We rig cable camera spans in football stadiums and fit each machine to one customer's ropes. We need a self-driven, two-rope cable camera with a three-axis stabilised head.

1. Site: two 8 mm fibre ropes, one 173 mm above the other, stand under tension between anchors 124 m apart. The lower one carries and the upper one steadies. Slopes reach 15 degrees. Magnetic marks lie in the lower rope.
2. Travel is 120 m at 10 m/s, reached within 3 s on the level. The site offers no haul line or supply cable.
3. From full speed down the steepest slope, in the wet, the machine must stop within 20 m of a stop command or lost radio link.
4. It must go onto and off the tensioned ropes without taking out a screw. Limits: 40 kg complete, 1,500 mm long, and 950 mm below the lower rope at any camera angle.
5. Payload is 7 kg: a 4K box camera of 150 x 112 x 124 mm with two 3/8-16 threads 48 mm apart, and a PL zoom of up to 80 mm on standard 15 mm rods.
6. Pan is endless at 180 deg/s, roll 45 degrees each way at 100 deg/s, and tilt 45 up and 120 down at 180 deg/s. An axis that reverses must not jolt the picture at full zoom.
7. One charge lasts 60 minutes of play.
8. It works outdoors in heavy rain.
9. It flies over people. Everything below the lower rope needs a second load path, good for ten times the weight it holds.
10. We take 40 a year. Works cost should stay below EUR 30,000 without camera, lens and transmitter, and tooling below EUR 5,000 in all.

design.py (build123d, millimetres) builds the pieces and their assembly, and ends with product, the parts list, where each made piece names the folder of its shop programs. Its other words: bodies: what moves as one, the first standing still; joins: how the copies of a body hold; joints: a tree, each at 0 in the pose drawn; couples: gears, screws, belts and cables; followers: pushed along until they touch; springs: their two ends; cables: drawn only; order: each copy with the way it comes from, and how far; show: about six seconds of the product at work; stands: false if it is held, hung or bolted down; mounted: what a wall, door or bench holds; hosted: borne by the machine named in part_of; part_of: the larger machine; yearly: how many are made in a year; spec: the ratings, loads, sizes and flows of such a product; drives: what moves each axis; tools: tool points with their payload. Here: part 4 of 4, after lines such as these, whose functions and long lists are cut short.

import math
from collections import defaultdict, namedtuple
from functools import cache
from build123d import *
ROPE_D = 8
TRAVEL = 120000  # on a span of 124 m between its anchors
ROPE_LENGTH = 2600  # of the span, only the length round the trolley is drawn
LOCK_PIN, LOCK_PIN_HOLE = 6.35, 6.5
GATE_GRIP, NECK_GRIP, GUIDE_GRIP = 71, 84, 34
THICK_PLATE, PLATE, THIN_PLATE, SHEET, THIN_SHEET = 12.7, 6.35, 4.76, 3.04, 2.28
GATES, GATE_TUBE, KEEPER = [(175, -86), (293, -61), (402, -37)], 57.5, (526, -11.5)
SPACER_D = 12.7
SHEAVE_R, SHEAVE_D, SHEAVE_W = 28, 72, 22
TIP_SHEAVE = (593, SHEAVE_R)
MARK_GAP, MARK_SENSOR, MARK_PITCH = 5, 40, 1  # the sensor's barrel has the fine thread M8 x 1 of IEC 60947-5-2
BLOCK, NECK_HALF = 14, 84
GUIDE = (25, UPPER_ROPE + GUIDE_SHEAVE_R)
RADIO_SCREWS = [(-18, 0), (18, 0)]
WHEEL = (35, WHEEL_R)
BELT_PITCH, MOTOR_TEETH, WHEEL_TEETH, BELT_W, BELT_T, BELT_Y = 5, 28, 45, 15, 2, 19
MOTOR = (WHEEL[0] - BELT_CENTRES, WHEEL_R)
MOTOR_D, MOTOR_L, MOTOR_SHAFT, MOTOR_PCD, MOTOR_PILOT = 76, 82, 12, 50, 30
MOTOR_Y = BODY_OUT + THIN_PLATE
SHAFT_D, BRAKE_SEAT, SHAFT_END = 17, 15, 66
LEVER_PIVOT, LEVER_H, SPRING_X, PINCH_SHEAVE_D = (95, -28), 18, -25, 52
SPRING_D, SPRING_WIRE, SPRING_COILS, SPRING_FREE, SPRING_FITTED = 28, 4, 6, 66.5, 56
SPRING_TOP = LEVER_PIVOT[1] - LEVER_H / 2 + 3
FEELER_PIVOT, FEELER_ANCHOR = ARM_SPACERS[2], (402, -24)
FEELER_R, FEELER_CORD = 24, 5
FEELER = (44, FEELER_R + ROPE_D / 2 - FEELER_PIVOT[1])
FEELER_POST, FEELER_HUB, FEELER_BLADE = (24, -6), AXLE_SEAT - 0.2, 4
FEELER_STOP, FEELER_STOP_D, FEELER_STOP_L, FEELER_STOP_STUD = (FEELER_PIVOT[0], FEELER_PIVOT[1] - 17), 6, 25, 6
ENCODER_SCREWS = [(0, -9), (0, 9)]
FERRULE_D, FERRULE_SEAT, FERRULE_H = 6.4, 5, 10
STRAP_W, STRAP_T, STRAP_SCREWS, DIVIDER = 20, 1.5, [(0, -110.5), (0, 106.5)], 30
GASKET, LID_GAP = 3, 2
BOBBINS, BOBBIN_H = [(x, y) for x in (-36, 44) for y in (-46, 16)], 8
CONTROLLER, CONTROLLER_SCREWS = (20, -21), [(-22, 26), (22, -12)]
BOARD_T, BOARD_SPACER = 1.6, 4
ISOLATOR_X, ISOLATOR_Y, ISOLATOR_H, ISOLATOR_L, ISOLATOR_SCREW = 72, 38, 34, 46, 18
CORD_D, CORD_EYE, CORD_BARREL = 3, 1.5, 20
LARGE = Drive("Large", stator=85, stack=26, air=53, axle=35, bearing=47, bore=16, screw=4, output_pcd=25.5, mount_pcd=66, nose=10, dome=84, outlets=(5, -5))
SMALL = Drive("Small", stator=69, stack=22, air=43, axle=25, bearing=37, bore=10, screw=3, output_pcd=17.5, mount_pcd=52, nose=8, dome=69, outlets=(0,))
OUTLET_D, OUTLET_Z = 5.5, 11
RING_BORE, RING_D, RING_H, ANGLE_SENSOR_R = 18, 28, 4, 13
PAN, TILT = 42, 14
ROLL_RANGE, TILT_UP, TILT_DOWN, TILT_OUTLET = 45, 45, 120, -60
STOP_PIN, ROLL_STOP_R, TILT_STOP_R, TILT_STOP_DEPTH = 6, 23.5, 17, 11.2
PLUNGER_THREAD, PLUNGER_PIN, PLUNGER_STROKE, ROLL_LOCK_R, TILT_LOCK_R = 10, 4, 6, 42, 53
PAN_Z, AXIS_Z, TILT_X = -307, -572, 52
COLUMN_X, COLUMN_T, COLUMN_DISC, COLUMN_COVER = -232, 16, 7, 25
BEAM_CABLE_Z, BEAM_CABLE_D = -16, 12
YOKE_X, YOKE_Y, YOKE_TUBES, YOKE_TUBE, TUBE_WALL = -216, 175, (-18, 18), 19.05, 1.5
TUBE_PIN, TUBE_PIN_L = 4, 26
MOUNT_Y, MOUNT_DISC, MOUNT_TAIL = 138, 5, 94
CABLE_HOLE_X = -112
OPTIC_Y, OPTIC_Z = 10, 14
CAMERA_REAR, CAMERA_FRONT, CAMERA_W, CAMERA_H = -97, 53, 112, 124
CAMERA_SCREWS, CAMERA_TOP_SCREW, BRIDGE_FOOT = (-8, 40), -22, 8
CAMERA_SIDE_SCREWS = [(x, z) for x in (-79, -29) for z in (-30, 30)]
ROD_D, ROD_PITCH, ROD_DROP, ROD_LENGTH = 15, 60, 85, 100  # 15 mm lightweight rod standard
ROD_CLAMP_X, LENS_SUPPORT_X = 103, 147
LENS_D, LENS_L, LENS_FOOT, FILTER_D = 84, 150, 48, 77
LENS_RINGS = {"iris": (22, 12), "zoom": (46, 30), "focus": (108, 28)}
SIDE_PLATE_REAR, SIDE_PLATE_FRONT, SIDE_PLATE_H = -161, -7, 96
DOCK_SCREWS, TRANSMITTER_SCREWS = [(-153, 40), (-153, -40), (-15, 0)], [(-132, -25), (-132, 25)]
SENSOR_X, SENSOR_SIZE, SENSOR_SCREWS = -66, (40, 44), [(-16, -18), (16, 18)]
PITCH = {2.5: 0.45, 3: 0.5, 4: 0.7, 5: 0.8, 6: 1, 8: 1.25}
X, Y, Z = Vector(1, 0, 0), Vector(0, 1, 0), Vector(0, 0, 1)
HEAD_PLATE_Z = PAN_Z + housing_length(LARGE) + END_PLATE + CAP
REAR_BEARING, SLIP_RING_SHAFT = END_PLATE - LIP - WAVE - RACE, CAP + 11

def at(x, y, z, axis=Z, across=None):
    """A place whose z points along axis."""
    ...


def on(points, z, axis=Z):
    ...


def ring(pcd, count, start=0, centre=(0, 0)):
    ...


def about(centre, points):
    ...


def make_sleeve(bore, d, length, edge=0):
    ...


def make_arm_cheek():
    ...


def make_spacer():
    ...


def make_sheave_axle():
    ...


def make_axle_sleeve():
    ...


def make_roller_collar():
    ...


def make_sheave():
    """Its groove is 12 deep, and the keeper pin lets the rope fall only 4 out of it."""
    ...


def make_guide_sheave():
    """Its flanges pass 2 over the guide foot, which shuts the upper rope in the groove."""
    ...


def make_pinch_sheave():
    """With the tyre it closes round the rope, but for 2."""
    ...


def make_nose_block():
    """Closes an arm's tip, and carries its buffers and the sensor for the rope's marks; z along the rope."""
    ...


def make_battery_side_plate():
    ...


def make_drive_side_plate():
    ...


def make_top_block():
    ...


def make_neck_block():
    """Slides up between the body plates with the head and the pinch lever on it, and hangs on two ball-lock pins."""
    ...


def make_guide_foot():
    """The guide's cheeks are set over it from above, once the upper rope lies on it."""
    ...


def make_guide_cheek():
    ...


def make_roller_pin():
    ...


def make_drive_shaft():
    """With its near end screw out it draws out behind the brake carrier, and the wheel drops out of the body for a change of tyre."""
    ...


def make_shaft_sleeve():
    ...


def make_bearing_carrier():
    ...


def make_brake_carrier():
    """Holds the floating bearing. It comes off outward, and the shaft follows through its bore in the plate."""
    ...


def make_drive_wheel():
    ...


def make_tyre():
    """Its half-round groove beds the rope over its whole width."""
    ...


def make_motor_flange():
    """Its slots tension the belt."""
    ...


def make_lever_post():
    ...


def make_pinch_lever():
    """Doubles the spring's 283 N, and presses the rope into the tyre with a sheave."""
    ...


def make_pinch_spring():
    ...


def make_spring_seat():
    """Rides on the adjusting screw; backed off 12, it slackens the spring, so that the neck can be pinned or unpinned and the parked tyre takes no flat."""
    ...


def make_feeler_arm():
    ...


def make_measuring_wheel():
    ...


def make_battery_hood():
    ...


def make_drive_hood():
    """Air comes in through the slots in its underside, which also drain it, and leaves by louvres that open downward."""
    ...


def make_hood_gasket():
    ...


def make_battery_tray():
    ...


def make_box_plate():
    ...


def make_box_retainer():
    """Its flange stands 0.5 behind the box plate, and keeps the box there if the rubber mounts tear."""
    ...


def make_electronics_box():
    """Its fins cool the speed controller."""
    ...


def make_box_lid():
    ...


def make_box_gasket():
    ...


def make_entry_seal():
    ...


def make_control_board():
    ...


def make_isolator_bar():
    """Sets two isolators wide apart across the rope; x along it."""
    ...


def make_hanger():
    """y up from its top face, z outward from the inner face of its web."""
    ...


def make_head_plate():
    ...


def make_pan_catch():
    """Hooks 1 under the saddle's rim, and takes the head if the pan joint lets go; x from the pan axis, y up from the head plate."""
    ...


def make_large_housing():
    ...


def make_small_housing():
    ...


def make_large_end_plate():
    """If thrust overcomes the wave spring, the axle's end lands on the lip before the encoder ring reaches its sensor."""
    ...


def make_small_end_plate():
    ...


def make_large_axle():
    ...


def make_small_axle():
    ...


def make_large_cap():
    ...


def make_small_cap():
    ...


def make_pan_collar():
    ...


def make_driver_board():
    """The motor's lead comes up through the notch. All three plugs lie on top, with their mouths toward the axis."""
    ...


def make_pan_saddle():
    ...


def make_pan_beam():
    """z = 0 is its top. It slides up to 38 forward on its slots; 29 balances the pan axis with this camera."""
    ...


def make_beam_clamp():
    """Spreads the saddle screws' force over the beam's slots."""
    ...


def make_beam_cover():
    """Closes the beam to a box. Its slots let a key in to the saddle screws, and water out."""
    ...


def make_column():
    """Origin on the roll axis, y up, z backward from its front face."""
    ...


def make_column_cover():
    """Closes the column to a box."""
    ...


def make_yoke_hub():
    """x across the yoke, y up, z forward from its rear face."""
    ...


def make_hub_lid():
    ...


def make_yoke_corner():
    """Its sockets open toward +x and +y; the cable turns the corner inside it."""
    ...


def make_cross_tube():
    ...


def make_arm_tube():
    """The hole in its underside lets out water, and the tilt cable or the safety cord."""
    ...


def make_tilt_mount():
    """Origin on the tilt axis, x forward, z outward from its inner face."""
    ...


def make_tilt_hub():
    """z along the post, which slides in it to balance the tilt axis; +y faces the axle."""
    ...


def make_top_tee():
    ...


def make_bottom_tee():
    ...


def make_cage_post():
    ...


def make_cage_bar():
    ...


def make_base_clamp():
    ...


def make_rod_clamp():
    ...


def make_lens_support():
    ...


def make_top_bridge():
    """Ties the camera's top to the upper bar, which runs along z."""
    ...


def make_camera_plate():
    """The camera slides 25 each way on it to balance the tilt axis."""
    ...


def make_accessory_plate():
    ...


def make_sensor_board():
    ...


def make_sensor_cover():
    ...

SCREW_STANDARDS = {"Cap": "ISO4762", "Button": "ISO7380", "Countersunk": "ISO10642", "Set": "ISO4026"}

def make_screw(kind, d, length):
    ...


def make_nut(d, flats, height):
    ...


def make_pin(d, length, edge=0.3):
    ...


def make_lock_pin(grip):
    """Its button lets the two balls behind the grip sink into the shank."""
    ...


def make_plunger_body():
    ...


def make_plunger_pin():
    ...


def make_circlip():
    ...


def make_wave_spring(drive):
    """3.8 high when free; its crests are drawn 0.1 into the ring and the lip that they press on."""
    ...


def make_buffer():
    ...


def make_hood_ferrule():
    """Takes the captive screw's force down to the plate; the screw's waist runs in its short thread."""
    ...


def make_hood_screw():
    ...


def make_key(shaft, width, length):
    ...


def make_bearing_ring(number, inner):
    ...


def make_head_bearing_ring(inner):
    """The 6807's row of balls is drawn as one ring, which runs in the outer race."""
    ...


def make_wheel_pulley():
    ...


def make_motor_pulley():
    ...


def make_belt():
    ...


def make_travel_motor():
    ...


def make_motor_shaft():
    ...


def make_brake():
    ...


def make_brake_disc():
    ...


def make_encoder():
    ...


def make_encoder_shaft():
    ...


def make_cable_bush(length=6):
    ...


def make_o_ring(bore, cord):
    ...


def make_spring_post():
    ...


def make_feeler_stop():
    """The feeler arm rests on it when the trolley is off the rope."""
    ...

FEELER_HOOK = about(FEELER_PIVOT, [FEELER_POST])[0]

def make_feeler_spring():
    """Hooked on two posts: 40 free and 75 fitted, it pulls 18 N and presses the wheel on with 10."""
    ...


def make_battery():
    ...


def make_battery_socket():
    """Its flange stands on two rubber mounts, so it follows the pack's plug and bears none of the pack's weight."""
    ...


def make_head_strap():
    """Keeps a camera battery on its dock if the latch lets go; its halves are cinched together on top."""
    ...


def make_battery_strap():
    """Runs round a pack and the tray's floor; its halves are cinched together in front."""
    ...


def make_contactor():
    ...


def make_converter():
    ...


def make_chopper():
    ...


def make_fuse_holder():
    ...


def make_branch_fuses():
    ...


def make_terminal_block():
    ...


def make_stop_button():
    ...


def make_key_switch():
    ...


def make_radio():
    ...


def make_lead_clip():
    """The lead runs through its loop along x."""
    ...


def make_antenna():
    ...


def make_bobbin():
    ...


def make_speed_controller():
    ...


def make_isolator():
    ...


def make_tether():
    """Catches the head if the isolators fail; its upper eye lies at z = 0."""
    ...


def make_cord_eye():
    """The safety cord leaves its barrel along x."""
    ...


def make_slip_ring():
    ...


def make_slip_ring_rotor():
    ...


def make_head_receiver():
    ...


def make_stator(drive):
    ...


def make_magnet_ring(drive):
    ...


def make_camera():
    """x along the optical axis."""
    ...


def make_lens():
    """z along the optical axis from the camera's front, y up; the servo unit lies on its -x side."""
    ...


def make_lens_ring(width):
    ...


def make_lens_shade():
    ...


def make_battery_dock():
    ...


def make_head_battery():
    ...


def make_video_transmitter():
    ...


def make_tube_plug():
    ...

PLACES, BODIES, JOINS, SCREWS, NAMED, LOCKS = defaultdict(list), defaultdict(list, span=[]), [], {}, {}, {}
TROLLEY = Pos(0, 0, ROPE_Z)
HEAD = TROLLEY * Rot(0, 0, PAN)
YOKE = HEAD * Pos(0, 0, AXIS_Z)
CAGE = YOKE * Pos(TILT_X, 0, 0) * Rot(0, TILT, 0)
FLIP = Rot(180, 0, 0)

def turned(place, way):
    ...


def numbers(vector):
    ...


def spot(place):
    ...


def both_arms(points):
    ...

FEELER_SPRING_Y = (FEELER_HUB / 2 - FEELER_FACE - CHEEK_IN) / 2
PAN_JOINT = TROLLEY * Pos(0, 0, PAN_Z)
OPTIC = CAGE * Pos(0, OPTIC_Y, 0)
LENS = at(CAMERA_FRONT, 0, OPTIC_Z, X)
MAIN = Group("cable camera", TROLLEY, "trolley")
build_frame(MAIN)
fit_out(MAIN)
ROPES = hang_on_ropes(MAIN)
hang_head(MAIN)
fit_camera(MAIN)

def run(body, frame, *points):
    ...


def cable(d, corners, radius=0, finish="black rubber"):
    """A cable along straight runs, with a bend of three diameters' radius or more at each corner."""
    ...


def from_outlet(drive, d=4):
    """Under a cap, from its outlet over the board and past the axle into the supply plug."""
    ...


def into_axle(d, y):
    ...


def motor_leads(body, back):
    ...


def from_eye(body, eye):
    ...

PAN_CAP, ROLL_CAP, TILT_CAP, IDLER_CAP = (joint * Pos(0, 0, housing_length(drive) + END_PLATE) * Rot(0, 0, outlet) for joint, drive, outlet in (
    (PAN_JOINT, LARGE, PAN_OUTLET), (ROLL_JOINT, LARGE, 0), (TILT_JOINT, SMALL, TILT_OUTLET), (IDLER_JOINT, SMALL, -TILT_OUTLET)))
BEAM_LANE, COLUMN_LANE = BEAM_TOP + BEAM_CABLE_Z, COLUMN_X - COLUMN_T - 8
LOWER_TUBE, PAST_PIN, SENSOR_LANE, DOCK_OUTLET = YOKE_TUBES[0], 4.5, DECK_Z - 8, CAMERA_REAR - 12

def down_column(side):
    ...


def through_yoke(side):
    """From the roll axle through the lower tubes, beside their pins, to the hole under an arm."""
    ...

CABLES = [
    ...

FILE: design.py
    # Slip ring to roll driver, through beam and column
    cable(4, run("pan arm", HEAD, (0, 0, HEAD_PLATE_Z + PLATE - SLIP_RING_SHAFT), (0, 0, BEAM_LANE - 3)) + down_column(1) + run("pan arm", ROLL_CAP, *from_outlet(LARGE))),
    # Roll driver to tilt driver, through the axle and the lower tubes, with a loop under the far arm
    cable(4, run("pan arm", ROLL_CAP, *into_axle(4, -4.5)) + through_yoke(1) + run("yoke", YOKE, (CABLE_HOLE_X + 4, YOKE_Y, -34), (-120, 182, -76), (-82, 186, -96))
          + run("yoke", TILT_CAP, (62, 0, OUTLET_Z), *from_outlet(SMALL))),
    # Tilt driver to sensor board, through the axle
    cable(3, run("yoke", TILT_CAP, *into_axle(3, -2)) + run("cage", CAGE, (0, 92, 0)) + run("cage", OPTIC, (SENSOR_X, 66, SENSOR_LANE), (SENSOR_X, 18, SENSOR_LANE))),
    motor_leads("trolley", PAN_CAP),
    motor_leads("pan arm", ROLL_CAP),
    motor_leads("yoke", TILT_CAP),
    # Safety cord of HMPE, 10 kN: from the pan saddle through beam, column, roll axle, near arm and idler axle to the camera
    cable(CORD_D, from_eye("pan arm", PLACES["Cord eye"][0]) + down_column(-1) + run("pan arm", ROLL_CAP, (24, LARGE.outlets[1], OUTLET_Z), (4.5, -3, OUTLET_Z)) + through_yoke(-1)
          + run("yoke", YOKE, (CABLE_HOLE_X + 4, -YOKE_Y, -34), (TILT_X - MOUNT_TAIL + 20, -YOKE_Y - 16, -34))
          + run("yoke", IDLER_CAP, (52, 0, OUTLET_Z), (0, 0, OUTLET_Z)) + run("cage", CAGE, (0, -96, 0), (4, -88, 70), (10, -80, 152), (-18, -80, 152), (-18, -74, 100)) + from_eye("cage", PLACES["Cord eye"][1])[::-1],
          finish="dark grey plastic"),
    # Tie of the lens shade, of HMPE; it loops round a lens rod behind the lens support, which it can't slip past
    cable(1.5, run("cage", OPTIC, (CAMERA_FRONT + LENS_L, ROD_PITCH / 2, OPTIC_Z - 38), (LENS_SUPPORT_X - 22, ROD_PITCH / 2, OPTIC_Z - 38),
                   (LENS_SUPPORT_X - 22, ROD_PITCH / 2, OPTIC_Z - ROD_DROP + ROD_D / 2)), finish="dark grey plastic"),
    # On the cage: camera control, video, camera and transmitter supply, lens servo
    cable(3, run("cage", OPTIC, (SENSOR_X, -18, SENSOR_LANE), (SENSOR_X, -46, SENSOR_LANE), (CAMERA_REAR - 24, -20, SENSOR_LANE), (CAMERA_REAR - 24, 28, OPTIC_Z - 24), (CAMERA_REAR - 10, 28, OPTIC_Z - 24))),
    cable(4, run("cage", OPTIC, (CAMERA_REAR - 10, 28, OPTIC_Z), (CAMERA_REAR - 28, 28, OPTIC_Z), (CAMERA_REAR - 28, 24 - CAMERA_W / 2, OPTIC_Z))),
    cable(3, run("cage", OPTIC, (DOCK_OUTLET, -64, SIDE_PLATE_H / 2), (DOCK_OUTLET, -64, 64), (DOCK_OUTLET, -10, 64), (CAMERA_REAR - 26, 28, OPTIC_Z + 24), (CAMERA_REAR - 10, 28, OPTIC_Z + 24))),
    cable(3, run("cage", OPTIC, (SIDE_PLATE_REAR, -66, 0), (SIDE_PLATE_REAR - 13, -66, 0), (SIDE_PLATE_REAR - 13, -42, 0), (TRANSMITTER_SCREWS[0][0] - 29, -42, 0))),
    cable(3, run("cage", OPTIC, (CAMERA_FRONT + 122, -57, OPTIC_Z + 29), (CAMERA_FRONT + 122, -59, 72), (CAMERA_FRONT + 78, -58, 83),
                 (CAMERA_FRONT + 60, 44, 76), (CAMERA_FRONT + 20, 44, 62), (CAMERA_FRONT, 44, 62))),
]


def copies(piece, shape):
    return [place * shape for place in PLACES[piece]]


if __name__ == "__main__":
    assembly = Compound(children=[
        *copies("Drive side plate", make_drive_side_plate()),  # Drive side plate
        *copies("Root dowel", make_pin(6, 12, 0.6)),  # Root dowel
        *copies("Arm cheek", make_arm_cheek()),  # Arm cheek
        *copies("Spacer", make_spacer()),  # Spacer
        *copies("Sheave axle", make_sheave_axle()),  # Sheave axle
        *copies("Nose block", make_nose_block()),  # Nose block
        *copies("Mark sensor", make_pin(8, MARK_SENSOR, 0.6)),  # Mark sensor
        *copies("Sensor nut", make_nut(8, 13, 4)),  # Sensor nut
        *copies("Buffer", make_buffer()),  # Buffer
        *copies("Sheave", make_sheave()),  # Sheave
        *copies("Guide sheave", make_guide_sheave()),  # Guide sheave
        *copies("Pinch sheave", make_pinch_sheave()),  # Pinch sheave
        *copies("Circlip", make_circlip()),  # Circlip
        *copies("Bearing 6000 inner", make_bearing_ring(6000, inner=True)),  # Bearing 6000 inner
        *copies("Bearing 6000 outer", make_bearing_ring(6000, inner=False)),  # Bearing 6000 outer
        *copies("Pinch lever", make_pinch_lever()),  # Pinch lever
        *copies("Lever post", make_lever_post()),  # Lever post
        *copies("Roller collar", make_roller_collar()),  # Roller collar
        *copies("Roller pin", make_roller_pin()),  # Roller pin
        *copies("End washer", make_sleeve(5.3, 15, 1.2)),  # End washer
        *copies("Shaft washer", make_sleeve(5.3, 20, 1.5)),  # Shaft washer
        *copies("Feeler arm", make_feeler_arm()),  # Feeler arm
        *copies("Spring post", make_spring_post()),  # Spring post
        *copies("Feeler stop", make_feeler_stop()),  # Feeler stop
        *copies("Rope encoder", make_encoder()),  # Rope encoder
        *copies("Rope encoder shaft", make_encoder_shaft()),  # Rope encoder shaft
        *copies("Measuring wheel", make_measuring_wheel()),  # Measuring wheel
        *copies("Measuring tyre", make_o_ring(2 * (FEELER_R - FEELER_CORD), FEELER_CORD)),  # Measuring tyre
        *copies("Axle sleeve", make_axle_sleeve()),  # Axle sleeve
        *copies("Feeler spring", make_feeler_spring()),  # Feeler spring
        *copies("Neck block", make_neck_block()),  # Neck block
        *copies("Lock nut", make_nut(8, 13, 4)),  # Lock nut
        *copies("Isolator bar", make_isolator_bar()),  # Isolator bar
        *copies("Isolator", make_isolator()),  # Isolator
        *copies("Hanger", make_hanger()),  # Hanger
        *copies("Tether", make_tether()),  # Tether
        *copies("Spring seat", make_spring_seat()),  # Spring seat
        *copies("Pinch spring", make_pinch_spring()),  # Pinch spring
        *copies("Drive shaft", make_drive_shaft()),  # Drive shaft
        *copies("Key 5x32", make_key(SHAFT_D, 5, 32)),  # Key 5x32
        *copies("Drive wheel", make_drive_wheel()),  # Drive wheel
        *copies("Tyre", make_tyre()),  # Tyre
        *copies("Wheel pulley", make_wheel_pulley()),  # Wheel pulley
        *copies("Shaft sleeve", make_shaft_sleeve()),  # Shaft sleeve
        *copies("Bearing 6003 inner", make_bearing_ring(6003, inner=True)),  # Bearing 6003 inner
        *copies("Bearing 6003 outer", make_bearing_ring(6003, inner=False)),  # Bearing 6003 outer
        *copies("Top block", make_top_block()),  # Top block
        *copies("Guide foot", make_guide_foot()),  # Guide foot
        *copies("Guide cheek", make_guide_cheek()),  # Guide cheek
        *copies("Radio", make_radio()),  # Radio
        *copies("Lead clip", make_lead_clip()),  # Lead clip
        *copies("Travel motor", make_travel_motor()),  # Travel motor
        *copies("Travel motor shaft", make_motor_shaft()),  # Travel motor shaft
        *copies("Motor flange", make_motor_flange()),  # Motor flange
        *copies("Key 4x14", make_key(MOTOR_SHAFT, 4, 14)),  # Key 4x14
        *copies("Motor pulley", make_motor_pulley()),  # Motor pulley
        *copies("Belt", make_belt()),  # Belt
        *copies("Brake carrier", make_brake_carrier()),  # Brake carrier
        *copies("Battery side plate", make_battery_side_plate()),  # Battery side plate
        *copies("Bearing carrier", make_bearing_carrier()),  # Bearing carrier
        *copies("Battery socket", make_battery_socket()),  # Battery socket
        *copies("Electronics box", make_electronics_box()),  # Electronics box
        *copies("Entry seal", make_entry_seal()),  # Entry seal
        *copies("Speed controller", make_speed_controller()),  # Speed controller
        *copies("Sealing washer", make_sleeve(3, 6.4, 1)),  # Sealing washer
        *copies("Board spacer", make_sleeve(2.7, 5, BOARD_SPACER)),  # Board spacer
        *copies("Control board", make_control_board()),  # Control board
        *copies("Box gasket", make_box_gasket()),  # Box gasket
        *copies("Lid spacer", make_sleeve(3.2, 5, LID_GAP)),  # Lid spacer
        *copies("Box lid", make_box_lid()),  # Box lid
        *copies("Rubber mount", make_bobbin()),  # Rubber mount
        *copies("Box plate", make_box_plate()),  # Box plate
        *copies("Box retainer", make_box_retainer()),  # Box retainer
        *copies("Brake chopper", make_chopper()),  # Brake chopper
        *copies("Cable bush", make_cable_bush()),  # Cable bush

        *copies("Key 5x16", make_key(BRAKE_SEAT, 5, 16)),  # Key 5x16
        *copies("Brake", make_brake()),  # Brake
        *copies("Brake disc", make_brake_disc()),  # Brake disc
        *copies("Contactor", make_contactor()),  # Contactor
        *copies("Converter", make_converter()),  # Converter
        *copies("Fuse holder", make_fuse_holder()),  # Fuse holder
        *copies("Branch fuses", make_branch_fuses()),  # Branch fuses
        *copies("Terminal block", make_terminal_block()),  # Terminal block
        *copies("Drive hood", make_drive_hood()),  # Drive hood
        *copies("Hood gasket", make_hood_gasket()),  # Hood gasket
        *copies("Hood ferrule", make_hood_ferrule()),  # Hood ferrule
        *copies("Hood screw", make_hood_screw()),  # Hood screw
        *copies("Stop button", make_stop_button()),  # Stop button
        *copies("Key switch", make_key_switch()),  # Key switch
        *copies("Panel nut", make_nut(22, 27, 4)),  # Panel nut
        *copies("Battery tray", make_battery_tray()),  # Battery tray
        *copies("Battery", make_battery()),  # Battery
        *copies("Divider", make_sleeve(5.3, 10, DIVIDER, 0.5)),  # Divider
        *copies("Battery strap", make_battery_strap()),  # Battery strap
        *copies("Strap washer", make_sleeve(4.3, 9, 0.8)),  # Strap washer
        *copies("Battery hood", make_battery_hood()),  # Battery hood
        *copies("Antenna", make_antenna()),  # Antenna
        *copies("Guide pin", make_lock_pin(GUIDE_GRIP)),  # Guide pin
        *copies("Gate pin", make_lock_pin(GATE_GRIP)),  # Gate pin
        *copies("Neck pin", make_lock_pin(NECK_GRIP)),  # Neck pin
        *copies("Gate tube", make_sleeve(LOCK_PIN_HOLE, SPACER_D, GATE_TUBE, 0.5)),  # Gate tube
        *copies("Large housing", make_large_housing()),  # Large housing
        *copies("Large axle", make_large_axle()),  # Large axle
        *copies("Large stator", make_stator(LARGE)),  # Large stator
        *copies("Large magnet ring", make_magnet_ring(LARGE)),  # Large magnet ring
        *copies("Bearing 6807 inner", make_head_bearing_ring(inner=True)),  # Bearing 6807 inner
        *copies("Bearing 6807 outer", make_head_bearing_ring(inner=False)),  # Bearing 6807 outer
        *copies("Large wave spring", make_wave_spring(LARGE)),  # Large wave spring
        *copies("Large end plate", make_large_end_plate()),  # Large end plate
        *copies("Encoder ring", make_sleeve(RING_BORE, RING_D, RING_H)),  # Encoder ring
        *copies("Driver board", make_driver_board()),  # Driver board
        *copies("Output dowel", make_pin(3, 8)),  # Output dowel
        *copies("Slip ring coupling", make_sleeve(7.5, 16.5, 7)),  # Slip ring coupling
        *copies("Pan collar", make_pan_collar()),  # Pan collar
        *copies("Head plate", make_head_plate()),  # Head plate
        *copies("Slip ring seal", make_o_ring(20, 1.5)),  # Slip ring seal
        *copies("Slip ring", make_slip_ring()),  # Slip ring
        *copies("Slip ring rotor", make_slip_ring_rotor()),  # Slip ring rotor
        *copies("Head receiver", make_head_receiver()),  # Head receiver
        *copies("Pan saddle", make_pan_saddle()),  # Pan saddle
        *copies("Pan catch", make_pan_catch()),  # Pan catch
        *copies("Index plunger", make_plunger_body()),  # Index plunger
        *copies("Index plunger pin", make_plunger_pin()),  # Index plunger pin
        *copies("Column", make_column()),  # Column
        *copies("Large cap", make_large_cap()),  # Large cap
        *copies("Cable sleeve", make_sleeve(3.8, OUTLET_D, 10)),  # Cable sleeve
        *copies("Cord sleeve", make_sleeve(CORD_D, OUTLET_D, 10)),  # Cord sleeve
        *copies("Yoke hub", make_yoke_hub()),  # Yoke hub
        *copies("Stop pin", make_pin(STOP_PIN, 16, 0.6)),  # Stop pin
        *copies("Hub lid", make_hub_lid()),  # Hub lid
        *copies("Cage bar", make_cage_bar()),  # Cage bar
        *copies("Base clamp", make_base_clamp()),  # Base clamp
        *copies("Top bridge", make_top_bridge()),  # Top bridge
        *copies("Bottom tee", make_bottom_tee()),  # Bottom tee
        *copies("Cage post", make_cage_post()),  # Cage post
        *copies("Tilt hub", make_tilt_hub()),  # Tilt hub
        *copies("Hub liner", make_cable_bush(24)),  # Hub liner
        *copies("Beam bush", make_cable_bush(3)),  # Beam bush
        *copies("Column bush", make_sleeve(BEAM_CABLE_D - 2, BEAM_CABLE_D - 0.1, COLUMN_T, 0.3)),  # Column bush
        *copies("Top tee", make_top_tee()),  # Top tee
        *copies("Tube plug", make_tube_plug()),  # Tube plug
        *copies("Small housing", make_small_housing()),  # Small housing
        *copies("Small axle", make_small_axle()),  # Small axle
        *copies("Small stator", make_stator(SMALL)),  # Small stator
        *copies("Small magnet ring", make_magnet_ring(SMALL)),  # Small magnet ring
        *copies("Bearing 6805 inner", make_bearing_ring(6805, inner=True)),  # Bearing 6805 inner
        *copies("Bearing 6805 outer", make_bearing_ring(6805, inner=False)),  # Bearing 6805 outer
        *copies("Small wave spring", make_wave_spring(SMALL)),  # Small wave spring
        *copies("Small end plate", make_small_end_plate()),  # Small end plate
        *copies("Small cap", make_small_cap()),  # Small cap
        *copies("Tilt mount", make_tilt_mount()),  # Tilt mount
        *copies("Cross tube", make_cross_tube()),  # Cross tube
        *copies("Yoke corner", make_yoke_corner()),  # Yoke corner
        *copies("Arm tube", make_arm_tube()),  # Arm tube
        *copies("Tube pin", make_sleeve(2.4, TUBE_PIN, TUBE_PIN_L, 0.3)),  # Tube pin
        *copies("Pan beam", make_pan_beam()),  # Pan beam
        *copies("Beam clamp", make_beam_clamp()),  # Beam clamp
        *copies("Cord eye", make_cord_eye()),  # Cord eye
        *copies("Column cover", make_column_cover()),  # Column cover
        *copies("Beam cover", make_beam_cover()),  # Beam cover
        *copies("Camera plate", make_camera_plate()),  # Camera plate
        *copies("Sensor board", make_sensor_board()),  # Sensor board
        *copies("Sensor cover", make_sensor_cover()),  # Sensor cover
        *copies("Camera", make_camera()),  # Camera
        *copies("Accessory plate", make_accessory_plate()),  # Accessory plate
        *copies("Video transmitter", make_video_transmitter()),  # Video transmitter
        *copies("Battery dock", make_battery_dock()),  # Battery dock
        *copies("Head battery", make_head_battery()),  # Head battery
        *copies("Head strap", make_head_strap()),  # Head strap
        *copies("Rod clamp", make_rod_clamp()),  # Rod clamp
        *copies("Camera screw", make_screw("Cap", 9.525, 16)),  # Camera screw
        *copies("Top camera screw", make_screw("Cap", 6.35, 16)),  # Top camera screw
        *copies("Lens", make_lens()),  # Lens
        *copies("Iris ring", make_lens_ring(LENS_RINGS["iris"][1])),  # Iris ring
        *copies("Zoom ring", make_lens_ring(LENS_RINGS["zoom"][1])),  # Zoom ring
        *copies("Focus ring", make_lens_ring(LENS_RINGS["focus"][1])),  # Focus ring
        *copies("Lens glass", make_pin(FILTER_D, 4)),  # Lens glass
        *copies("Lens rod", make_sleeve(12, ROD_D, ROD_LENGTH, 0.4)),  # Lens rod
        *copies("Lens support", make_lens_support()),  # Lens support
        *copies("Lens shade", make_lens_shade()),  # Lens shade
        *copies("Rope", make_pin(ROPE_D, ROPE_LENGTH)),  # Rope
        *copies("Button screw M3x6", make_screw("Button", 3, 6)),  # Button screw M3x6
        *copies("Button screw M3x8", make_screw("Button", 3, 8)),  # Button screw M3x8
        *copies("Button screw M3x10", make_screw("Button", 3, 10)),  # Button screw M3x10
        *copies("Button screw M4x8", make_screw("Button", 4, 8)),  # Button screw M4x8
        *copies("Button screw M4x10", make_screw("Button", 4, 10)),  # Button screw M4x10
        *copies("Button screw M5x10", make_screw("Button", 5, 10)),  # Button screw M5x10
        *copies("Button screw M5x12", make_screw("Button", 5, 12)),  # Button screw M5x12
        *copies("Button screw M5x16", make_screw("Button", 5, 16)),  # Button screw M5x16
        *copies("Button screw M5x20", make_screw("Button", 5, 20)),  # Button screw M5x20
        *copies("Cap screw M2.5x10", make_screw("Cap", 2.5, 10)),  # Cap screw M2.5x10
        *copies("Cap screw M3x8", make_screw("Cap", 3, 8)),  # Cap screw M3x8
        *copies("Cap screw M3x10", make_screw("Cap", 3, 10)),  # Cap screw M3x10
        *copies("Cap screw M3x12", make_screw("Cap", 3, 12)),  # Cap screw M3x12
        *copies("Cap screw M3x14", make_screw("Cap", 3, 14)),  # Cap screw M3x14
        *copies("Cap screw M3x16", make_screw("Cap", 3, 16)),  # Cap screw M3x16
        *copies("Cap screw M3x20", make_screw("Cap", 3, 20)),  # Cap screw M3x20
        *copies("Cap screw M4x10", make_screw("Cap", 4, 10)),  # Cap screw M4x10
        *copies("Cap screw M4x14", make_screw("Cap", 4, 14)),  # Cap screw M4x14
        *copies("Cap screw M4x16", make_screw("Cap", 4, 16)),  # Cap screw M4x16
        *copies("Cap screw M4x25", make_screw("Cap", 4, 25)),  # Cap screw M4x25
        *copies("Cap screw M5x10", make_screw("Cap", 5, 10)),  # Cap screw M5x10
        *copies("Cap screw M5x12", make_screw("Cap", 5, 12)),  # Cap screw M5x12
        *copies("Cap screw M5x16", make_screw("Cap", 5, 16)),  # Cap screw M5x16
        *copies("Cap screw M5x20", make_screw("Cap", 5, 20)),  # Cap screw M5x20
        *copies("Cap screw M5x25", make_screw("Cap", 5, 25)),  # Cap screw M5x25
        *copies("Cap screw M5x40", make_screw("Cap", 5, 40)),  # Cap screw M5x40
        *copies("Cap screw M5x55", make_screw("Cap", 5, 55)),  # Cap screw M5x55
        *copies("Cap screw M6x20", make_screw("Cap", 6, 20)),  # Cap screw M6x20
        *copies("Cap screw M6x25", make_screw("Cap", 6, 25)),  # Cap screw M6x25
        *copies("Cap screw M8x16", make_screw("Cap", 8, 16)),  # Cap screw M8x16
        *copies("Countersunk screw M3x8", make_screw("Countersunk", 3, 8)),  # Countersunk screw M3x8
        *copies("Countersunk screw M3x10", make_screw("Countersunk", 3, 10)),  # Countersunk screw M3x10
        *copies("Countersunk screw M3x35", make_screw("Countersunk", 3, 35)),  # Countersunk screw M3x35
        *copies("Countersunk screw M4x10", make_screw("Countersunk", 4, 10)),  # Countersunk screw M4x10
        *copies("Countersunk screw M4x12", make_screw("Countersunk", 4, 12)),  # Countersunk screw M4x12
        *copies("Countersunk screw M4x14", make_screw("Countersunk", 4, 14)),  # Countersunk screw M4x14
        *copies("Countersunk screw M4x16", make_screw("Countersunk", 4, 16)),  # Countersunk screw M4x16
        *copies("Countersunk screw M5x14", make_screw("Countersunk", 5, 14)),  # Countersunk screw M5x14
        *copies("Countersunk screw M5x16", make_screw("Countersunk", 5, 16)),  # Countersunk screw M5x16
        *copies("Countersunk screw M5x25", make_screw("Countersunk", 5, 25)),  # Countersunk screw M5x25
        *copies("Set screw M3x5", make_screw("Set", 3, 5)),  # Set screw M3x5
        *copies("Set screw M4x6", make_screw("Set", 4, 6)),  # Set screw M4x6
        *copies("Set screw M8x50", make_screw("Set", 8, 50)),  # Set screw M8x50
    ])


# ---------------------------------------------------------------- Product

BLACK, MATT = "black anodised", "#26272a plastic"


def made(material, finish, *names):
    return {name: {"folder": name.lower().replace(" ", "_"), "material": material, "finish": finish} for name in names}


def bought(name, grams, material, finish=BLACK, threads=(), **more):
    return {"bought": name, "grams": grams, "material": material, "finish": finish, **({"threads": list(threads)} if threads else {}), **more}


def thread(place, d, depth, pitch=None, male=False):
    """A thread that runs down from a place."""
    return {"male": male, "d": d, "pitch": pitch or PITCH[d], "from": spot(place), "to": spot(place * Pos(0, 0, -depth))}


def hinge(name, parent, place, way=Y, moves=None, **more):
    return {"name": name, "type": "hinge", "on": parent, "moves": moves or name, "at": spot(place), "axis": numbers(turned(place, way)), **more}


def across(centre):
    return TROLLEY * Pos(centre[0], 0, centre[1])


ALUMINIUM, STAINLESS, STEEL = "aluminium 6061-T6", "stainless steel 304", "steel C45"
MOTOR_NAME = "brushless servo motor 48 V 2 kW, 4.2 N m, 4600 rpm, with encoder"
BRAKE_NAME = "spring-applied brake 10 N m, 7.5 kJ a stop, 24 V 30 W"
ENCODER_NAME = "incremental encoder 24 mm, 1024 pulses, 12 V, NPN open collector"
SLIP_RING_NAME = "capsule slip ring 22 mm, 2 x 15 A and 4 x 2 A, IP65, with plug"
PLUNGER_NAME = "index plunger M8, pin 4 mm, stroke 6 mm, with rest position"
LARGE_MOTOR = "frameless torque motor 85 x 26, 48 V, 2.9 N m rated, 9.4 N m peak"
SMALL_MOTOR = "frameless torque motor 69 x 22, 48 V, 1.5 N m rated, 5 N m peak"
LENS_NAME = "servo zoom lens 18-80 mm, with zoom, focus and iris motors, 12 V"
UNC_3_8, UNC_1_4 = 25.4 / 16, 25.4 / 20

product = {
    "name": "Stadium cable camera",
    "yearly": 40,
    "pieces": {
        **made(ALUMINIUM, BLACK, "Arm cheek", "Spacer", "Sheave", "Nose block", "Battery side plate", "Drive side plate", "Top block", "Neck block", "Guide foot", "Guide cheek",
               "Bearing carrier", "Brake carrier", "Drive wheel", "Motor flange", "Pinch lever", "Spring seat", "Feeler arm", "Measuring wheel", "Box plate", "Electronics box", "Box lid", "Hanger",
               "Head plate", "Large housing", "Small housing", "Large end plate", "Small end plate", "Large cap", "Small cap", "Pan collar", "Pan saddle", "Pan beam", "Column",
               "Yoke hub", "Hub lid", "Yoke corner", "Cross tube", "Arm tube", "Tilt mount", "Tilt hub", "Top tee", "Bottom tee", "Cage post", "Cage bar", "Base clamp", "Rod clamp",
               "Lens support", "Top bridge", "Camera plate", "Accessory plate", "Axle sleeve", "Roller collar", "Guide sheave", "Pinch sheave", "Lever post", "Isolator bar",
               "Pan catch", "Beam clamp", "Beam cover", "Column cover"),
        **made("aluminium 7075-T6", BLACK, "Large axle", "Small axle"),
        **made("aluminium 5052-H32", BLACK, "Battery tray"),
        **made("stainless steel 303", "stainless steel", "Sheave axle", "Roller pin", "Drive shaft", "Shaft sleeve", "Box retainer"),
        **made(STAINLESS, "stainless steel", "Pinch spring"),
        **made("PA12", MATT, "Battery hood", "Drive hood", "Sensor cover"),
        **made("TPU", "black rubber", "Tyre"),
        **made("rubber EPDM", "black rubber", "Entry seal"),
        **made("foam", "black rubber", "Hood gasket", "Box gasket"),  # closed-cell EPDM
        **made("FR4", "green plastic", "Control board", "Driver board", "Sensor board"),
        **{piece: {"bought": f"{SCREW_STANDARDS[kind]} M{d}x{length}", "finish": "blackened steel"} for piece, (kind, d, length) in SCREWS.items()},
        **{f"Bearing {number} {part}": {"bought": f"BEARING {number}"} for number in (6000, 6003, 6805) for part in ("inner", "outer")},
        **{f"Bearing 6807 {part}": bought("ball bearing 6807-2RS, 35 x 47 x 7", grams, "bearing steel 100Cr6", "steel") for part, grams in (("inner", 10), ("outer", 19))},
        "Neck block": {**made(ALUMINIUM, BLACK, "Neck block")["Neck block"], "threads": [thread(Pos(SPRING_X, 0, BLOCK), 8, BLOCK)]},
        "Root dowel": {"bought": "ISO2338 6x12"},
        "Output dowel": {"bought": "ISO2338 3x8"},
        "Stop pin": bought("hardened dowel ISO 8734 6 m6 x 16", 3.5, "bearing steel 100Cr6", "steel"),
        "Lock nut": {"bought": "ISO4035 M8"},
        "Sensor nut": {"bought": f"ISO4035 M8x{MARK_PITCH}"},
        "Measuring tyre": {"bought": "ORING 38x5"},
        "End washer": bought("large washer ISO 7093 M5", 1.5, STAINLESS, "blackened steel"),
        "Shaft washer": bought("large washer 5.3 x 20 x 1.5", 3.5, STAINLESS, "steel"),
        "Strap washer": {"bought": "ISO7089 M4"},
        "Slip ring seal": {"bought": "ORING 20x1.5"},
        "Circlip": bought("circlip DIN 472 26 x 1.2", 1.5, "stainless spring steel 301", "steel", flexible=True),
        "Large wave spring": bought("wave washer for a 47 mm bearing, 129 N at 2 mm", 1.5, "stainless spring steel 301", "steel", flexible=True),
        "Small wave spring": bought("wave washer for a 37 mm bearing, 98 N at 2 mm", 1.2, "stainless spring steel 301", "steel", flexible=True),
        "Tube pin": bought("coiled spring pin ISO 8750 4 x 26", 1.6, STAINLESS, "blackened steel"),
        **{f"{use} pin": bought(f"ball-lock pin 6.35, grip {grip}, 36 kN in double shear", 10 + grip // 5, STAINLESS, "blackened steel")
           for use, grip in (("Guide", GUIDE_GRIP), ("Gate", GATE_GRIP), ("Neck", NECK_GRIP))},
        "Gate tube": bought("nylon spacer 6.5 x 12.7 x 57.5", 6, "PA6", "black plastic"),
        "Divider": bought("nylon spacer 5.3 x 10 x 30", 2, "PA6-GF30", "black plastic"),
        "Buffer": bought("rubber buffer 25 x 10, M6 male", 12, "rubber NR", "black rubber", [thread(Pos(), 6, 10, male=True)]),
        "Mark sensor": bought("magnetic proximity sensor M8 x 1, 40 long, 12 V, NPN, normally closed, IP67", 12, STAINLESS, "blackened steel", [thread(Pos(0, 0, MARK_SENSOR), 8, MARK_SENSOR, MARK_PITCH, male=True)]),
        "Index plunger": bought(PLUNGER_NAME, 6, STAINLESS, "blackened steel", [thread(Pos(), 8, PLUNGER_THREAD, male=True)]),
        "Index plunger pin": bought(PLUNGER_NAME, 4, STAINLESS, "black plastic"),
        "Hood ferrule": bought("retaining ferrule for a captive screw M4", 2.5, STAINLESS, "blackened steel"),
        "Hood screw": bought("captive socket screw M4 x 16, waisted", 2, STAINLESS, "blackened steel", [thread(Pos(0, 0, 0.5 - FERRULE_H), 4, 6.5, male=True)]),
        "Battery strap": bought("hook-and-loop cinch strap 20 mm, 400 N, with eyelets", 12, "webbing", "black rubber"),
        "Cord eye": bought("eye terminal 6.5 for 3 mm cord", 3, STAINLESS, "blackened steel"),
        "Board spacer": bought("nylon spacer 2.7 x 5 x 4", 0.1, "PA6", "white plastic"),
        "Cable bush": bought("nylon cable bush for an 8 mm hole", 0.2, "PA6", "black plastic"),
        "Lead clip": bought("cushioned P-clip for a 3 mm cable, 10 wide, M4", 2, STAINLESS, "steel"),
        "Cable sleeve": bought("rubber grommet sleeve 3.8 x 5.5 x 10", 0.1, "rubber CR", "black rubber"),
        "Cord sleeve": bought("rubber grommet sleeve 3 x 5.5 x 10", 0.2, "rubber CR", "black rubber"),
        "Sealing washer": bought("bonded sealing washer M3", 0.2, STAINLESS, "steel"),
        "Lid spacer": bought("spacer 3.2 x 5 x 2", 0.2, STAINLESS, "steel"),
        "Beam bush": bought("nylon cable bush for an 8 mm hole, 3 long", 0.1, "PA6", "black plastic"),
        "Column bush": bought("nylon cable bush for a 12 mm hole, 16 long", 0.6, "PA6", "black plastic"),
        "Hub liner": bought("nylon cable bush for an 8 mm hole, 24 long", 0.7, "PA6", "black plastic"),
        "Slip ring coupling": bought("rubber sleeve 7.5 x 16.5 x 7", 1, "rubber NBR", "black rubber"),
        "Key 5x32": bought("parallel key DIN 6885 A 5 x 5 x 32", 6, STEEL, "steel"),
        "Key 5x16": bought("parallel key DIN 6885 A 5 x 5 x 16", 3, STEEL, "steel"),
        "Key 4x14": bought("parallel key DIN 6885 A 4 x 4 x 14", 2, STEEL, "steel"),
        "Rope": bought("HMPE span rope 8 mm, polyester cover, 50 kN", 120, "HDPE", "black plastic"),
        "Travel motor": bought(MOTOR_NAME, 1720, ALUMINIUM, threads=[thread(p, 5, 10) for p in on(ring(MOTOR_PCD, 4, 45), 0, -Z)]),
        "Travel motor shaft": bought(MOTOR_NAME, 80, STEEL, "steel"),
        "Motor pulley": bought("timing pulley 28-5MGT-15", 75, ALUMINIUM, "aluminium", [thread(at(0, 12, BELT_W / 2 + 5.5, Y), 4, 6)]),
        "Wheel pulley": bought("timing pulley 45-5MGT-15", 155, ALUMINIUM, "aluminium"),
        "Belt": bought("toothed belt Poly Chain GT Carbon 5MGT-370-15", 19, "TPU", "black rubber"),
        "Brake": bought(BRAKE_NAME, 1450, STEEL, "zinc steel"),
        "Brake disc": bought(BRAKE_NAME, 150, STEEL, "steel"),
        "Rope encoder": bought(ENCODER_NAME, 25, ALUMINIUM, threads=[thread(p, 3, 6) for p in on(ENCODER_SCREWS, 0, -Z)]),
        "Rope encoder shaft": bought(ENCODER_NAME, 8, STAINLESS, "steel"),
        "Spring post": bought("spring anchor post M3 x 11", 2, STAINLESS, "steel", [thread(Pos(), 3, FEELER_BLADE, male=True)]),
        "Feeler stop": bought("round standoff 6 x 25, M3 male, slotted", 6, STAINLESS, "blackened steel", [thread(Pos(), 3, FEELER_STOP_STUD, male=True)]),
        "Feeler spring": bought("extension spring 1 x 10 x 40, 0.52 N/mm, with eyes", 4.4, STAINLESS, "blackened steel", flexible=True),
        "Battery": bought("lithium battery pack 22.2 V 22 Ah, with protection board, thermistor and plug", 2500, "ABS", "dark grey plastic"),
        "Battery socket": bought("keyed panel socket XT90, 90 A", 12, "PA6", "yellow plastic"),
        "Contactor": bought("sealed DC contactor 100 A, coil 24 V 3 W, with terminal boots", 190, "PA6-GF30", "black plastic"),
        "Converter": bought("DC converter 36-60 V to 48 V, 500 W", 180, ALUMINIUM, "aluminium"),
        "Brake chopper": bought("brake chopper 54 V with resistor 1 ohm, 200 W, 2.9 kW peak, IP65", 450, ALUMINIUM),
        "Fuse holder": bought("MIDI fuse 58 V 80 A in its holder", 40, "PA6", "black plastic"),
        "Branch fuses": bought("two-way holder with blade fuses 58 V, 3 A and 15 A", 20, "PA6", "black plastic"),
        "Terminal block": bought("two-tier plug-in terminal block, 14 poles, 16 A", 12, "PA6", "green plastic"),
        "Stop button": bought("emergency stop button 22 mm, two break contacts 3 A", 40, "PA6", "red plastic", [thread(Pos(), 22, 12, 1, True)]),
        "Key switch": bought("key switch 22 mm, 60 V 3 A, IP65", 40, "PA6", "black plastic", [thread(Pos(), 22, 12, 1, True)]),
        "Panel nut": bought("panel nut M22 x 1", 3, "PA6", "black plastic", [thread(Pos(0, 0, 4), 22, 4, 1)]),
        "Radio": bought("radio modem 900 MHz, 12 V 2 W", 45, ALUMINIUM, threads=[*[thread(p, 3, 8) for p in on(RADIO_SCREWS, 0)], thread(Pos(0, 0, BLOCK + 6), 6.35, 8, 0.7, True)]),
        "Antenna": bought("whip antenna 900 MHz, SMA", 22, "ABS", "black plastic", [thread(FLIP, 6.35, 7, 0.7)]),
        "Rubber mount": bought("rubber bobbin 12 x 8, M3 male and female", 3, "rubber NR", "black rubber", [thread(FLIP, 3, 6), thread(Pos(0, 0, BOBBIN_H + 3.8), 3, 3.8, male=True)]),
        "Speed controller": bought("brushless speed controller 60 V, 80 A, 120 A peak, CAN, enable input", 260, ALUMINIUM, "aluminium", [thread(p, 3, 6) for p in on(CONTROLLER_SCREWS, 0, -Z)]),
        "Isolator": bought("wire rope isolator, 4.8 mm rope, four loops, 60 N/mm", 55, STAINLESS, "blackened steel",
                           [thread(at(0, side * ISOLATOR_SCREW, z, way), 4, 8) for side in (-1, 1) for z, way in ((0, -Z), (ISOLATOR_H, Z))]),
        "Tether": bought("steel safety lanyard 5 mm with swaged eyes, 14 kN", 32, STAINLESS, "black plastic"),
        "Slip ring": bought(SLIP_RING_NAME, 60, ALUMINIUM),
        "Slip ring rotor": bought(SLIP_RING_NAME, 15, ALUMINIUM),
        "Head receiver": bought("head control receiver 2.4 GHz, 48 V 3 W, CAN", 160, ALUMINIUM),
        "Large stator": bought(LARGE_MOTOR, 520, "electrical steel M270-35A", "copper"),
        "Large magnet ring": bought(LARGE_MOTOR, 170, STEEL, "steel"),
        "Small stator": bought(SMALL_MOTOR, 300, "electrical steel M270-35A", "copper"),
        "Small magnet ring": bought(SMALL_MOTOR, 110, STEEL, "steel"),
        "Encoder ring": bought("diametral ring magnet NdFeB N45SH, 18 x 28 x 4, for an absolute encoder", 11, STEEL, "steel"),
        "Tube plug": bought("tube plug 16 mm", 2, "ABS", "black plastic"),
        "Camera": bought("box camera 4K, 14.4 V 30 W", 3000, ALUMINIUM, MATT, [
            *[thread(at(x, 0, -CAMERA_H / 2, -Z), 9.525, 11, UNC_3_8) for x in CAMERA_SCREWS], thread(at(CAMERA_TOP_SCREW, 0, CAMERA_H / 2), 6.35, 9, UNC_1_4),
            *[thread(at(x, -CAMERA_W / 2, z - OPTIC_Z, -Y), 3, 7) for x, z in CAMERA_SIDE_SCREWS]]),
        "Camera screw": bought("socket screw 3/8-16 UNC x 5/8", 18, STAINLESS, "steel", [thread(Pos(), 9.525, 16, UNC_3_8, True)]),
        "Top camera screw": bought("socket screw 1/4-20 UNC x 5/8", 7, STAINLESS, "steel", [thread(Pos(), 6.35, 16, UNC_1_4, True)]),
        "Lens": bought(LENS_NAME, 1050, ALUMINIUM, threads=[thread(at(0, -LENS_FOOT, LENS_SUPPORT_X - CAMERA_FRONT, -Y), 4, 8), thread(Pos(0, 0, LENS_L), FILTER_D, 5, 0.75)]),
        **{name.capitalize() + " ring": bought(LENS_NAME, 2 * width, ALUMINIUM, MATT) for name, (_, width) in LENS_RINGS.items()},
        "Lens glass": bought("clear protection filter M77 x 0.75", 30, "glass", "#14202c plastic", [thread(Pos(0, 0, 4), FILTER_D, 4, 0.75, True)]),
        "Lens shade": bought("clip-on lens shade with an eyelet for its tie", 70, "ABS", MATT),
        "Lens rod": bought("carbon lens rod 15 mm x 100", 12, "PA6-GF30", "black plastic"),
        "Battery dock": bought("dual V-mount plate with latch clips, hot swap", 190, "ABS", MATT),
        "Head battery": bought("V-mount lithium battery 14.4 V 98 Wh, with protection board and thermistor", 550, "ABS", MATT),
        "Head strap": bought("hook-and-loop cinch strap 20 mm for a V-mount battery, 400 N, with eyelets", 8, "webbing", "black rubber"),
        "Video transmitter": bought("video transmitter 5 GHz, 14.4 V 9 W", 260, ALUMINIUM, threads=[thread(at(0, y, 0, -Z), 3, 7) for _, y in TRANSMITTER_SCREWS]),
    },
    "bodies": dict(BODIES),
    # Glue is structural epoxy, or retaining compound on motor parts. Screws are set with thread locker, which also
    # seals those in the head plate and in the floor of the electronics box; neither that nor the lock ring of the lens mount is a listed join
    "joins": JOINS,
    "joints": [
        # The ropes, their magnetic marks and their end buffers belong to the span. The trolley rolls on them and can swing
        {"name": "travel", "type": "slide", "on": "span", "moves": "trolley", "at": spot(across((TIP_SHEAVE[0], 0))), "axis": [1, 0, 0], "range": [-TRAVEL / 2, TRAVEL / 2], "hosted": True},
        hinge("drive wheel", "trolley", across(WHEEL)),
        hinge("motor rotor", "trolley", across(MOTOR) * Pos(0, MOTOR_Y, 0)),
        hinge("right sheave", "trolley", across(TIP_SHEAVE)),
        hinge("left sheave", "trolley", across(both_arms([TIP_SHEAVE])[1])),
        hinge("guide sheave", "trolley", across(GUIDE)),
        # Both sprung levers rest on the rope; their ranges are the lift over a splice or mark, with no stop there
        hinge("pinch lever", "trolley", across(LEVER_PIVOT), range=[-4, 0]),
        hinge("pinch sheave", "pinch lever", across((WHEEL[0], -SHEAVE_R))),
        hinge("feeler arm", "trolley", across(FEELER_PIVOT), range=[-8, 0]),  # off the rope, it sinks onto the feeler stop
        hinge("measuring wheel", "feeler arm", across(about(FEELER_PIVOT, [FEELER])[0])),
        hinge("pan", "trolley", PAN_JOINT, Z, "pan arm"),
        hinge("roll", "pan arm", YOKE * Pos(COLUMN_X - COLUMN_DISC, 0, 0), X, "yoke", range=[-ROLL_RANGE, ROLL_RANGE]),
        hinge("tilt", "yoke", CAGE, Y, "cage", range=[-TILT_UP - TILT, TILT_DOWN - TILT]),
        *[hinge(name, "cage", OPTIC * LENS * Pos(0, 0, start + width / 2), Z, name + " ring", range=[-45, 45]) for name, (start, width) in LENS_RINGS.items()],
        # Each plunger drops in with its axis straight ahead or level
        *[{**hinge(axis + " lock", body, place, -Z, range=[0, PLUNGER_STROKE], holds_by=unit, after={axis: {"pan": -PAN, "roll": 0, "tilt": -TILT}[axis]}), "type": "slide"}
          for axis, (body, place, unit) in LOCKS.items()],
    ],
    "couples": [
        {"follows": "drive wheel", "drive": "travel", "between": ["Tyre-1", ROPES[0]], "friction": True},
        {"follows": "motor rotor", "drive": "drive wheel", "between": ["Motor pulley-1", "Wheel pulley-1"], "belt": "Belt-1"},
        {"follows": "measuring wheel", "drive": "travel", "between": ["Measuring tyre-1", ROPES[0]], "friction": True},
        *[{"follows": name, "drive": "travel", "between": [NAMED[name], ROPES[name == "guide sheave"]], "friction": True} for name in ("right sheave", "left sheave", "pinch sheave", "guide sheave")],
    ],
    "followers": [
        {"joint": "pinch lever", "between": [NAMED["pinch sheave"], ROPES[0]], "toward": 1},
        {"joint": "feeler arm", "between": ["Measuring tyre-1", ROPES[0]], "toward": 1},
    ],
    "springs": [
        {"copy": "Pinch spring-1", "from": ["trolley", spot(across((SPRING_X, SPRING_TOP - SPRING_FITTED)))], "to": ["pinch lever", spot(across((SPRING_X, SPRING_TOP)))]},
        {"copy": "Feeler spring-1", "from": ["trolley", spot(across(FEELER_ANCHOR) * Pos(0, FEELER_SPRING_Y, 0))], "to": ["feeler arm", spot(across(FEELER_HOOK) * Pos(0, FEELER_SPRING_Y, 0))]},
    ],
    # Travel: 4.2 N m x 45/28 on a rolling radius of 46 gives 137 N after losses, and 3450 rpm at 36 V give 10.3 m/s.
    # The belt pulls 190 N rated and 380 N at the peak.
    "drives": [
        {"joint": "travel", "by": ["Travel motor-1", "Travel motor shaft-1"], "rated": 137, "peak": 273, "speed": 10000, "brake": True},
        {"joint": "pan", "by": NAMED["pan"], "rated": 2.9, "peak": 8, "speed": 180},
        {"joint": "roll", "by": NAMED["roll"], "rated": 2.9, "peak": 8, "speed": 100},
        {"joint": "tilt", "by": NAMED["tilt"], "rated": 1.5, "peak": 5, "speed": 180},
        *[{"joint": name, "by": ["Lens-1", name.capitalize() + " ring-1"], "rated": 0.3, "peak": 0.6, "speed": 60} for name in LENS_RINGS],
    ],
    "tools": [{"on": "Camera plate-1", "at": spot(CAGE), "payload_kg": 7}],
    # Rails: 44.4 V (36 to 50.4) from two packs in series, through XT90 sockets and the 80 A fuse, on 6 mm2 silicone wire.
    #   Ahead of the contactor, 1 A through the 3 A fuse and the key switch: control board, which makes 12 V (0.5 A; radio, rope encoder, mark sensors) and 3.3 V.
    #   Behind the contactor: speed controller (45 A, 85 A peak), and through the 15 A fuse the converter for the head's 48 V (160 W, 10 A peak, on 1 mm2).
    #   The brake chopper on the controller's terminals holds that side at 54 V when the packs are full or the contactor opens.
    #   The control board charges that side through 50 ohm before it closes the contactor, and measures it, so it finds a welded contact.
    #   Control board and converter return to the packs' minus through the terminal block. With the key off, nothing draws current.
    #   14.4 V, 3 A from the two V-mount batteries: camera, lens servos and transmitter.
    # Travel motor and its encoder: speed controller, by three phase leads and the encoder cable; the controller hangs on J5 of the control board, by CAN and its enable line.
    # Brake (1.25 A) and contactor coil: Q1 and Q2 of the control board, which chop any pack voltage down to their 24 V, by the control loom and the terminal block.
    # Stop button, and the watchdog's switch Q3: in series with both coils, the precharge and the controller's enable line, so each cuts travel, pan, roll and tilt
    #   and applies the brake. The watchdog opens 0.2 s after the last good radio frame, so the operator's stop, a lost link or a hung processor stops the trolley.
    # Rope encoder and radio: J2 and J3 of the control board. Head receiver: its J4, by the hanging link.
    # Mark sensors: its J6 and J7. Marks in the rope 16 m before each end set the count and start the slow-down; those at the ends stop the drive.
    # Pan, roll and tilt motors (8 A peak) and encoder rings: the driver board under each cap, chained on 48 V and CAN through the slip ring.
    # Gyro and accelerometer: sensor board, at the end of that chain; it passes zoom, focus and iris on to the camera.
    # On each board, plugs that are alike have the same supply on the same pins; those of the speed controller, the motors and the camera have pole counts of their own.
    "cables": CABLES,
    # The belt is hung loose on the motor pulley, and the unflanged wheel pulley slides into it. The yoke's tubes are bonded in one go round the cage, and pinned.
    # Cables and the safety cord are drawn in as their links are joined, and get their plug housings and eyes afterwards
    "order": MAIN.steps,
    "show": [
        {"move": {"travel": 550, "pan": -110, "tilt": 25}, "seconds": 1.8},
        {"move": {"travel": 0, "pan": -135, "tilt": 75, "roll": 20, "zoom": 40, "focus": -30, "iris": 15}, "seconds": 1.4},
        {"move": {"travel": -550, "pan": -70, "tilt": -20, "roll": -20, "zoom": -20, "focus": 20}, "seconds": 1.5},
        {"move": {"travel": 0, "pan": 0, "tilt": 0, "roll": 0, "zoom": 0, "focus": 0, "iris": 0}, "seconds": 1.5},
    ],
    "stands": False,
    "mounted": ROPES,
    "part_of": "stadium rope span, with its anchors, marks and end buffers",
    "spec": {"grams": 35000, "volts": 44.4, "watts": 2200},
}
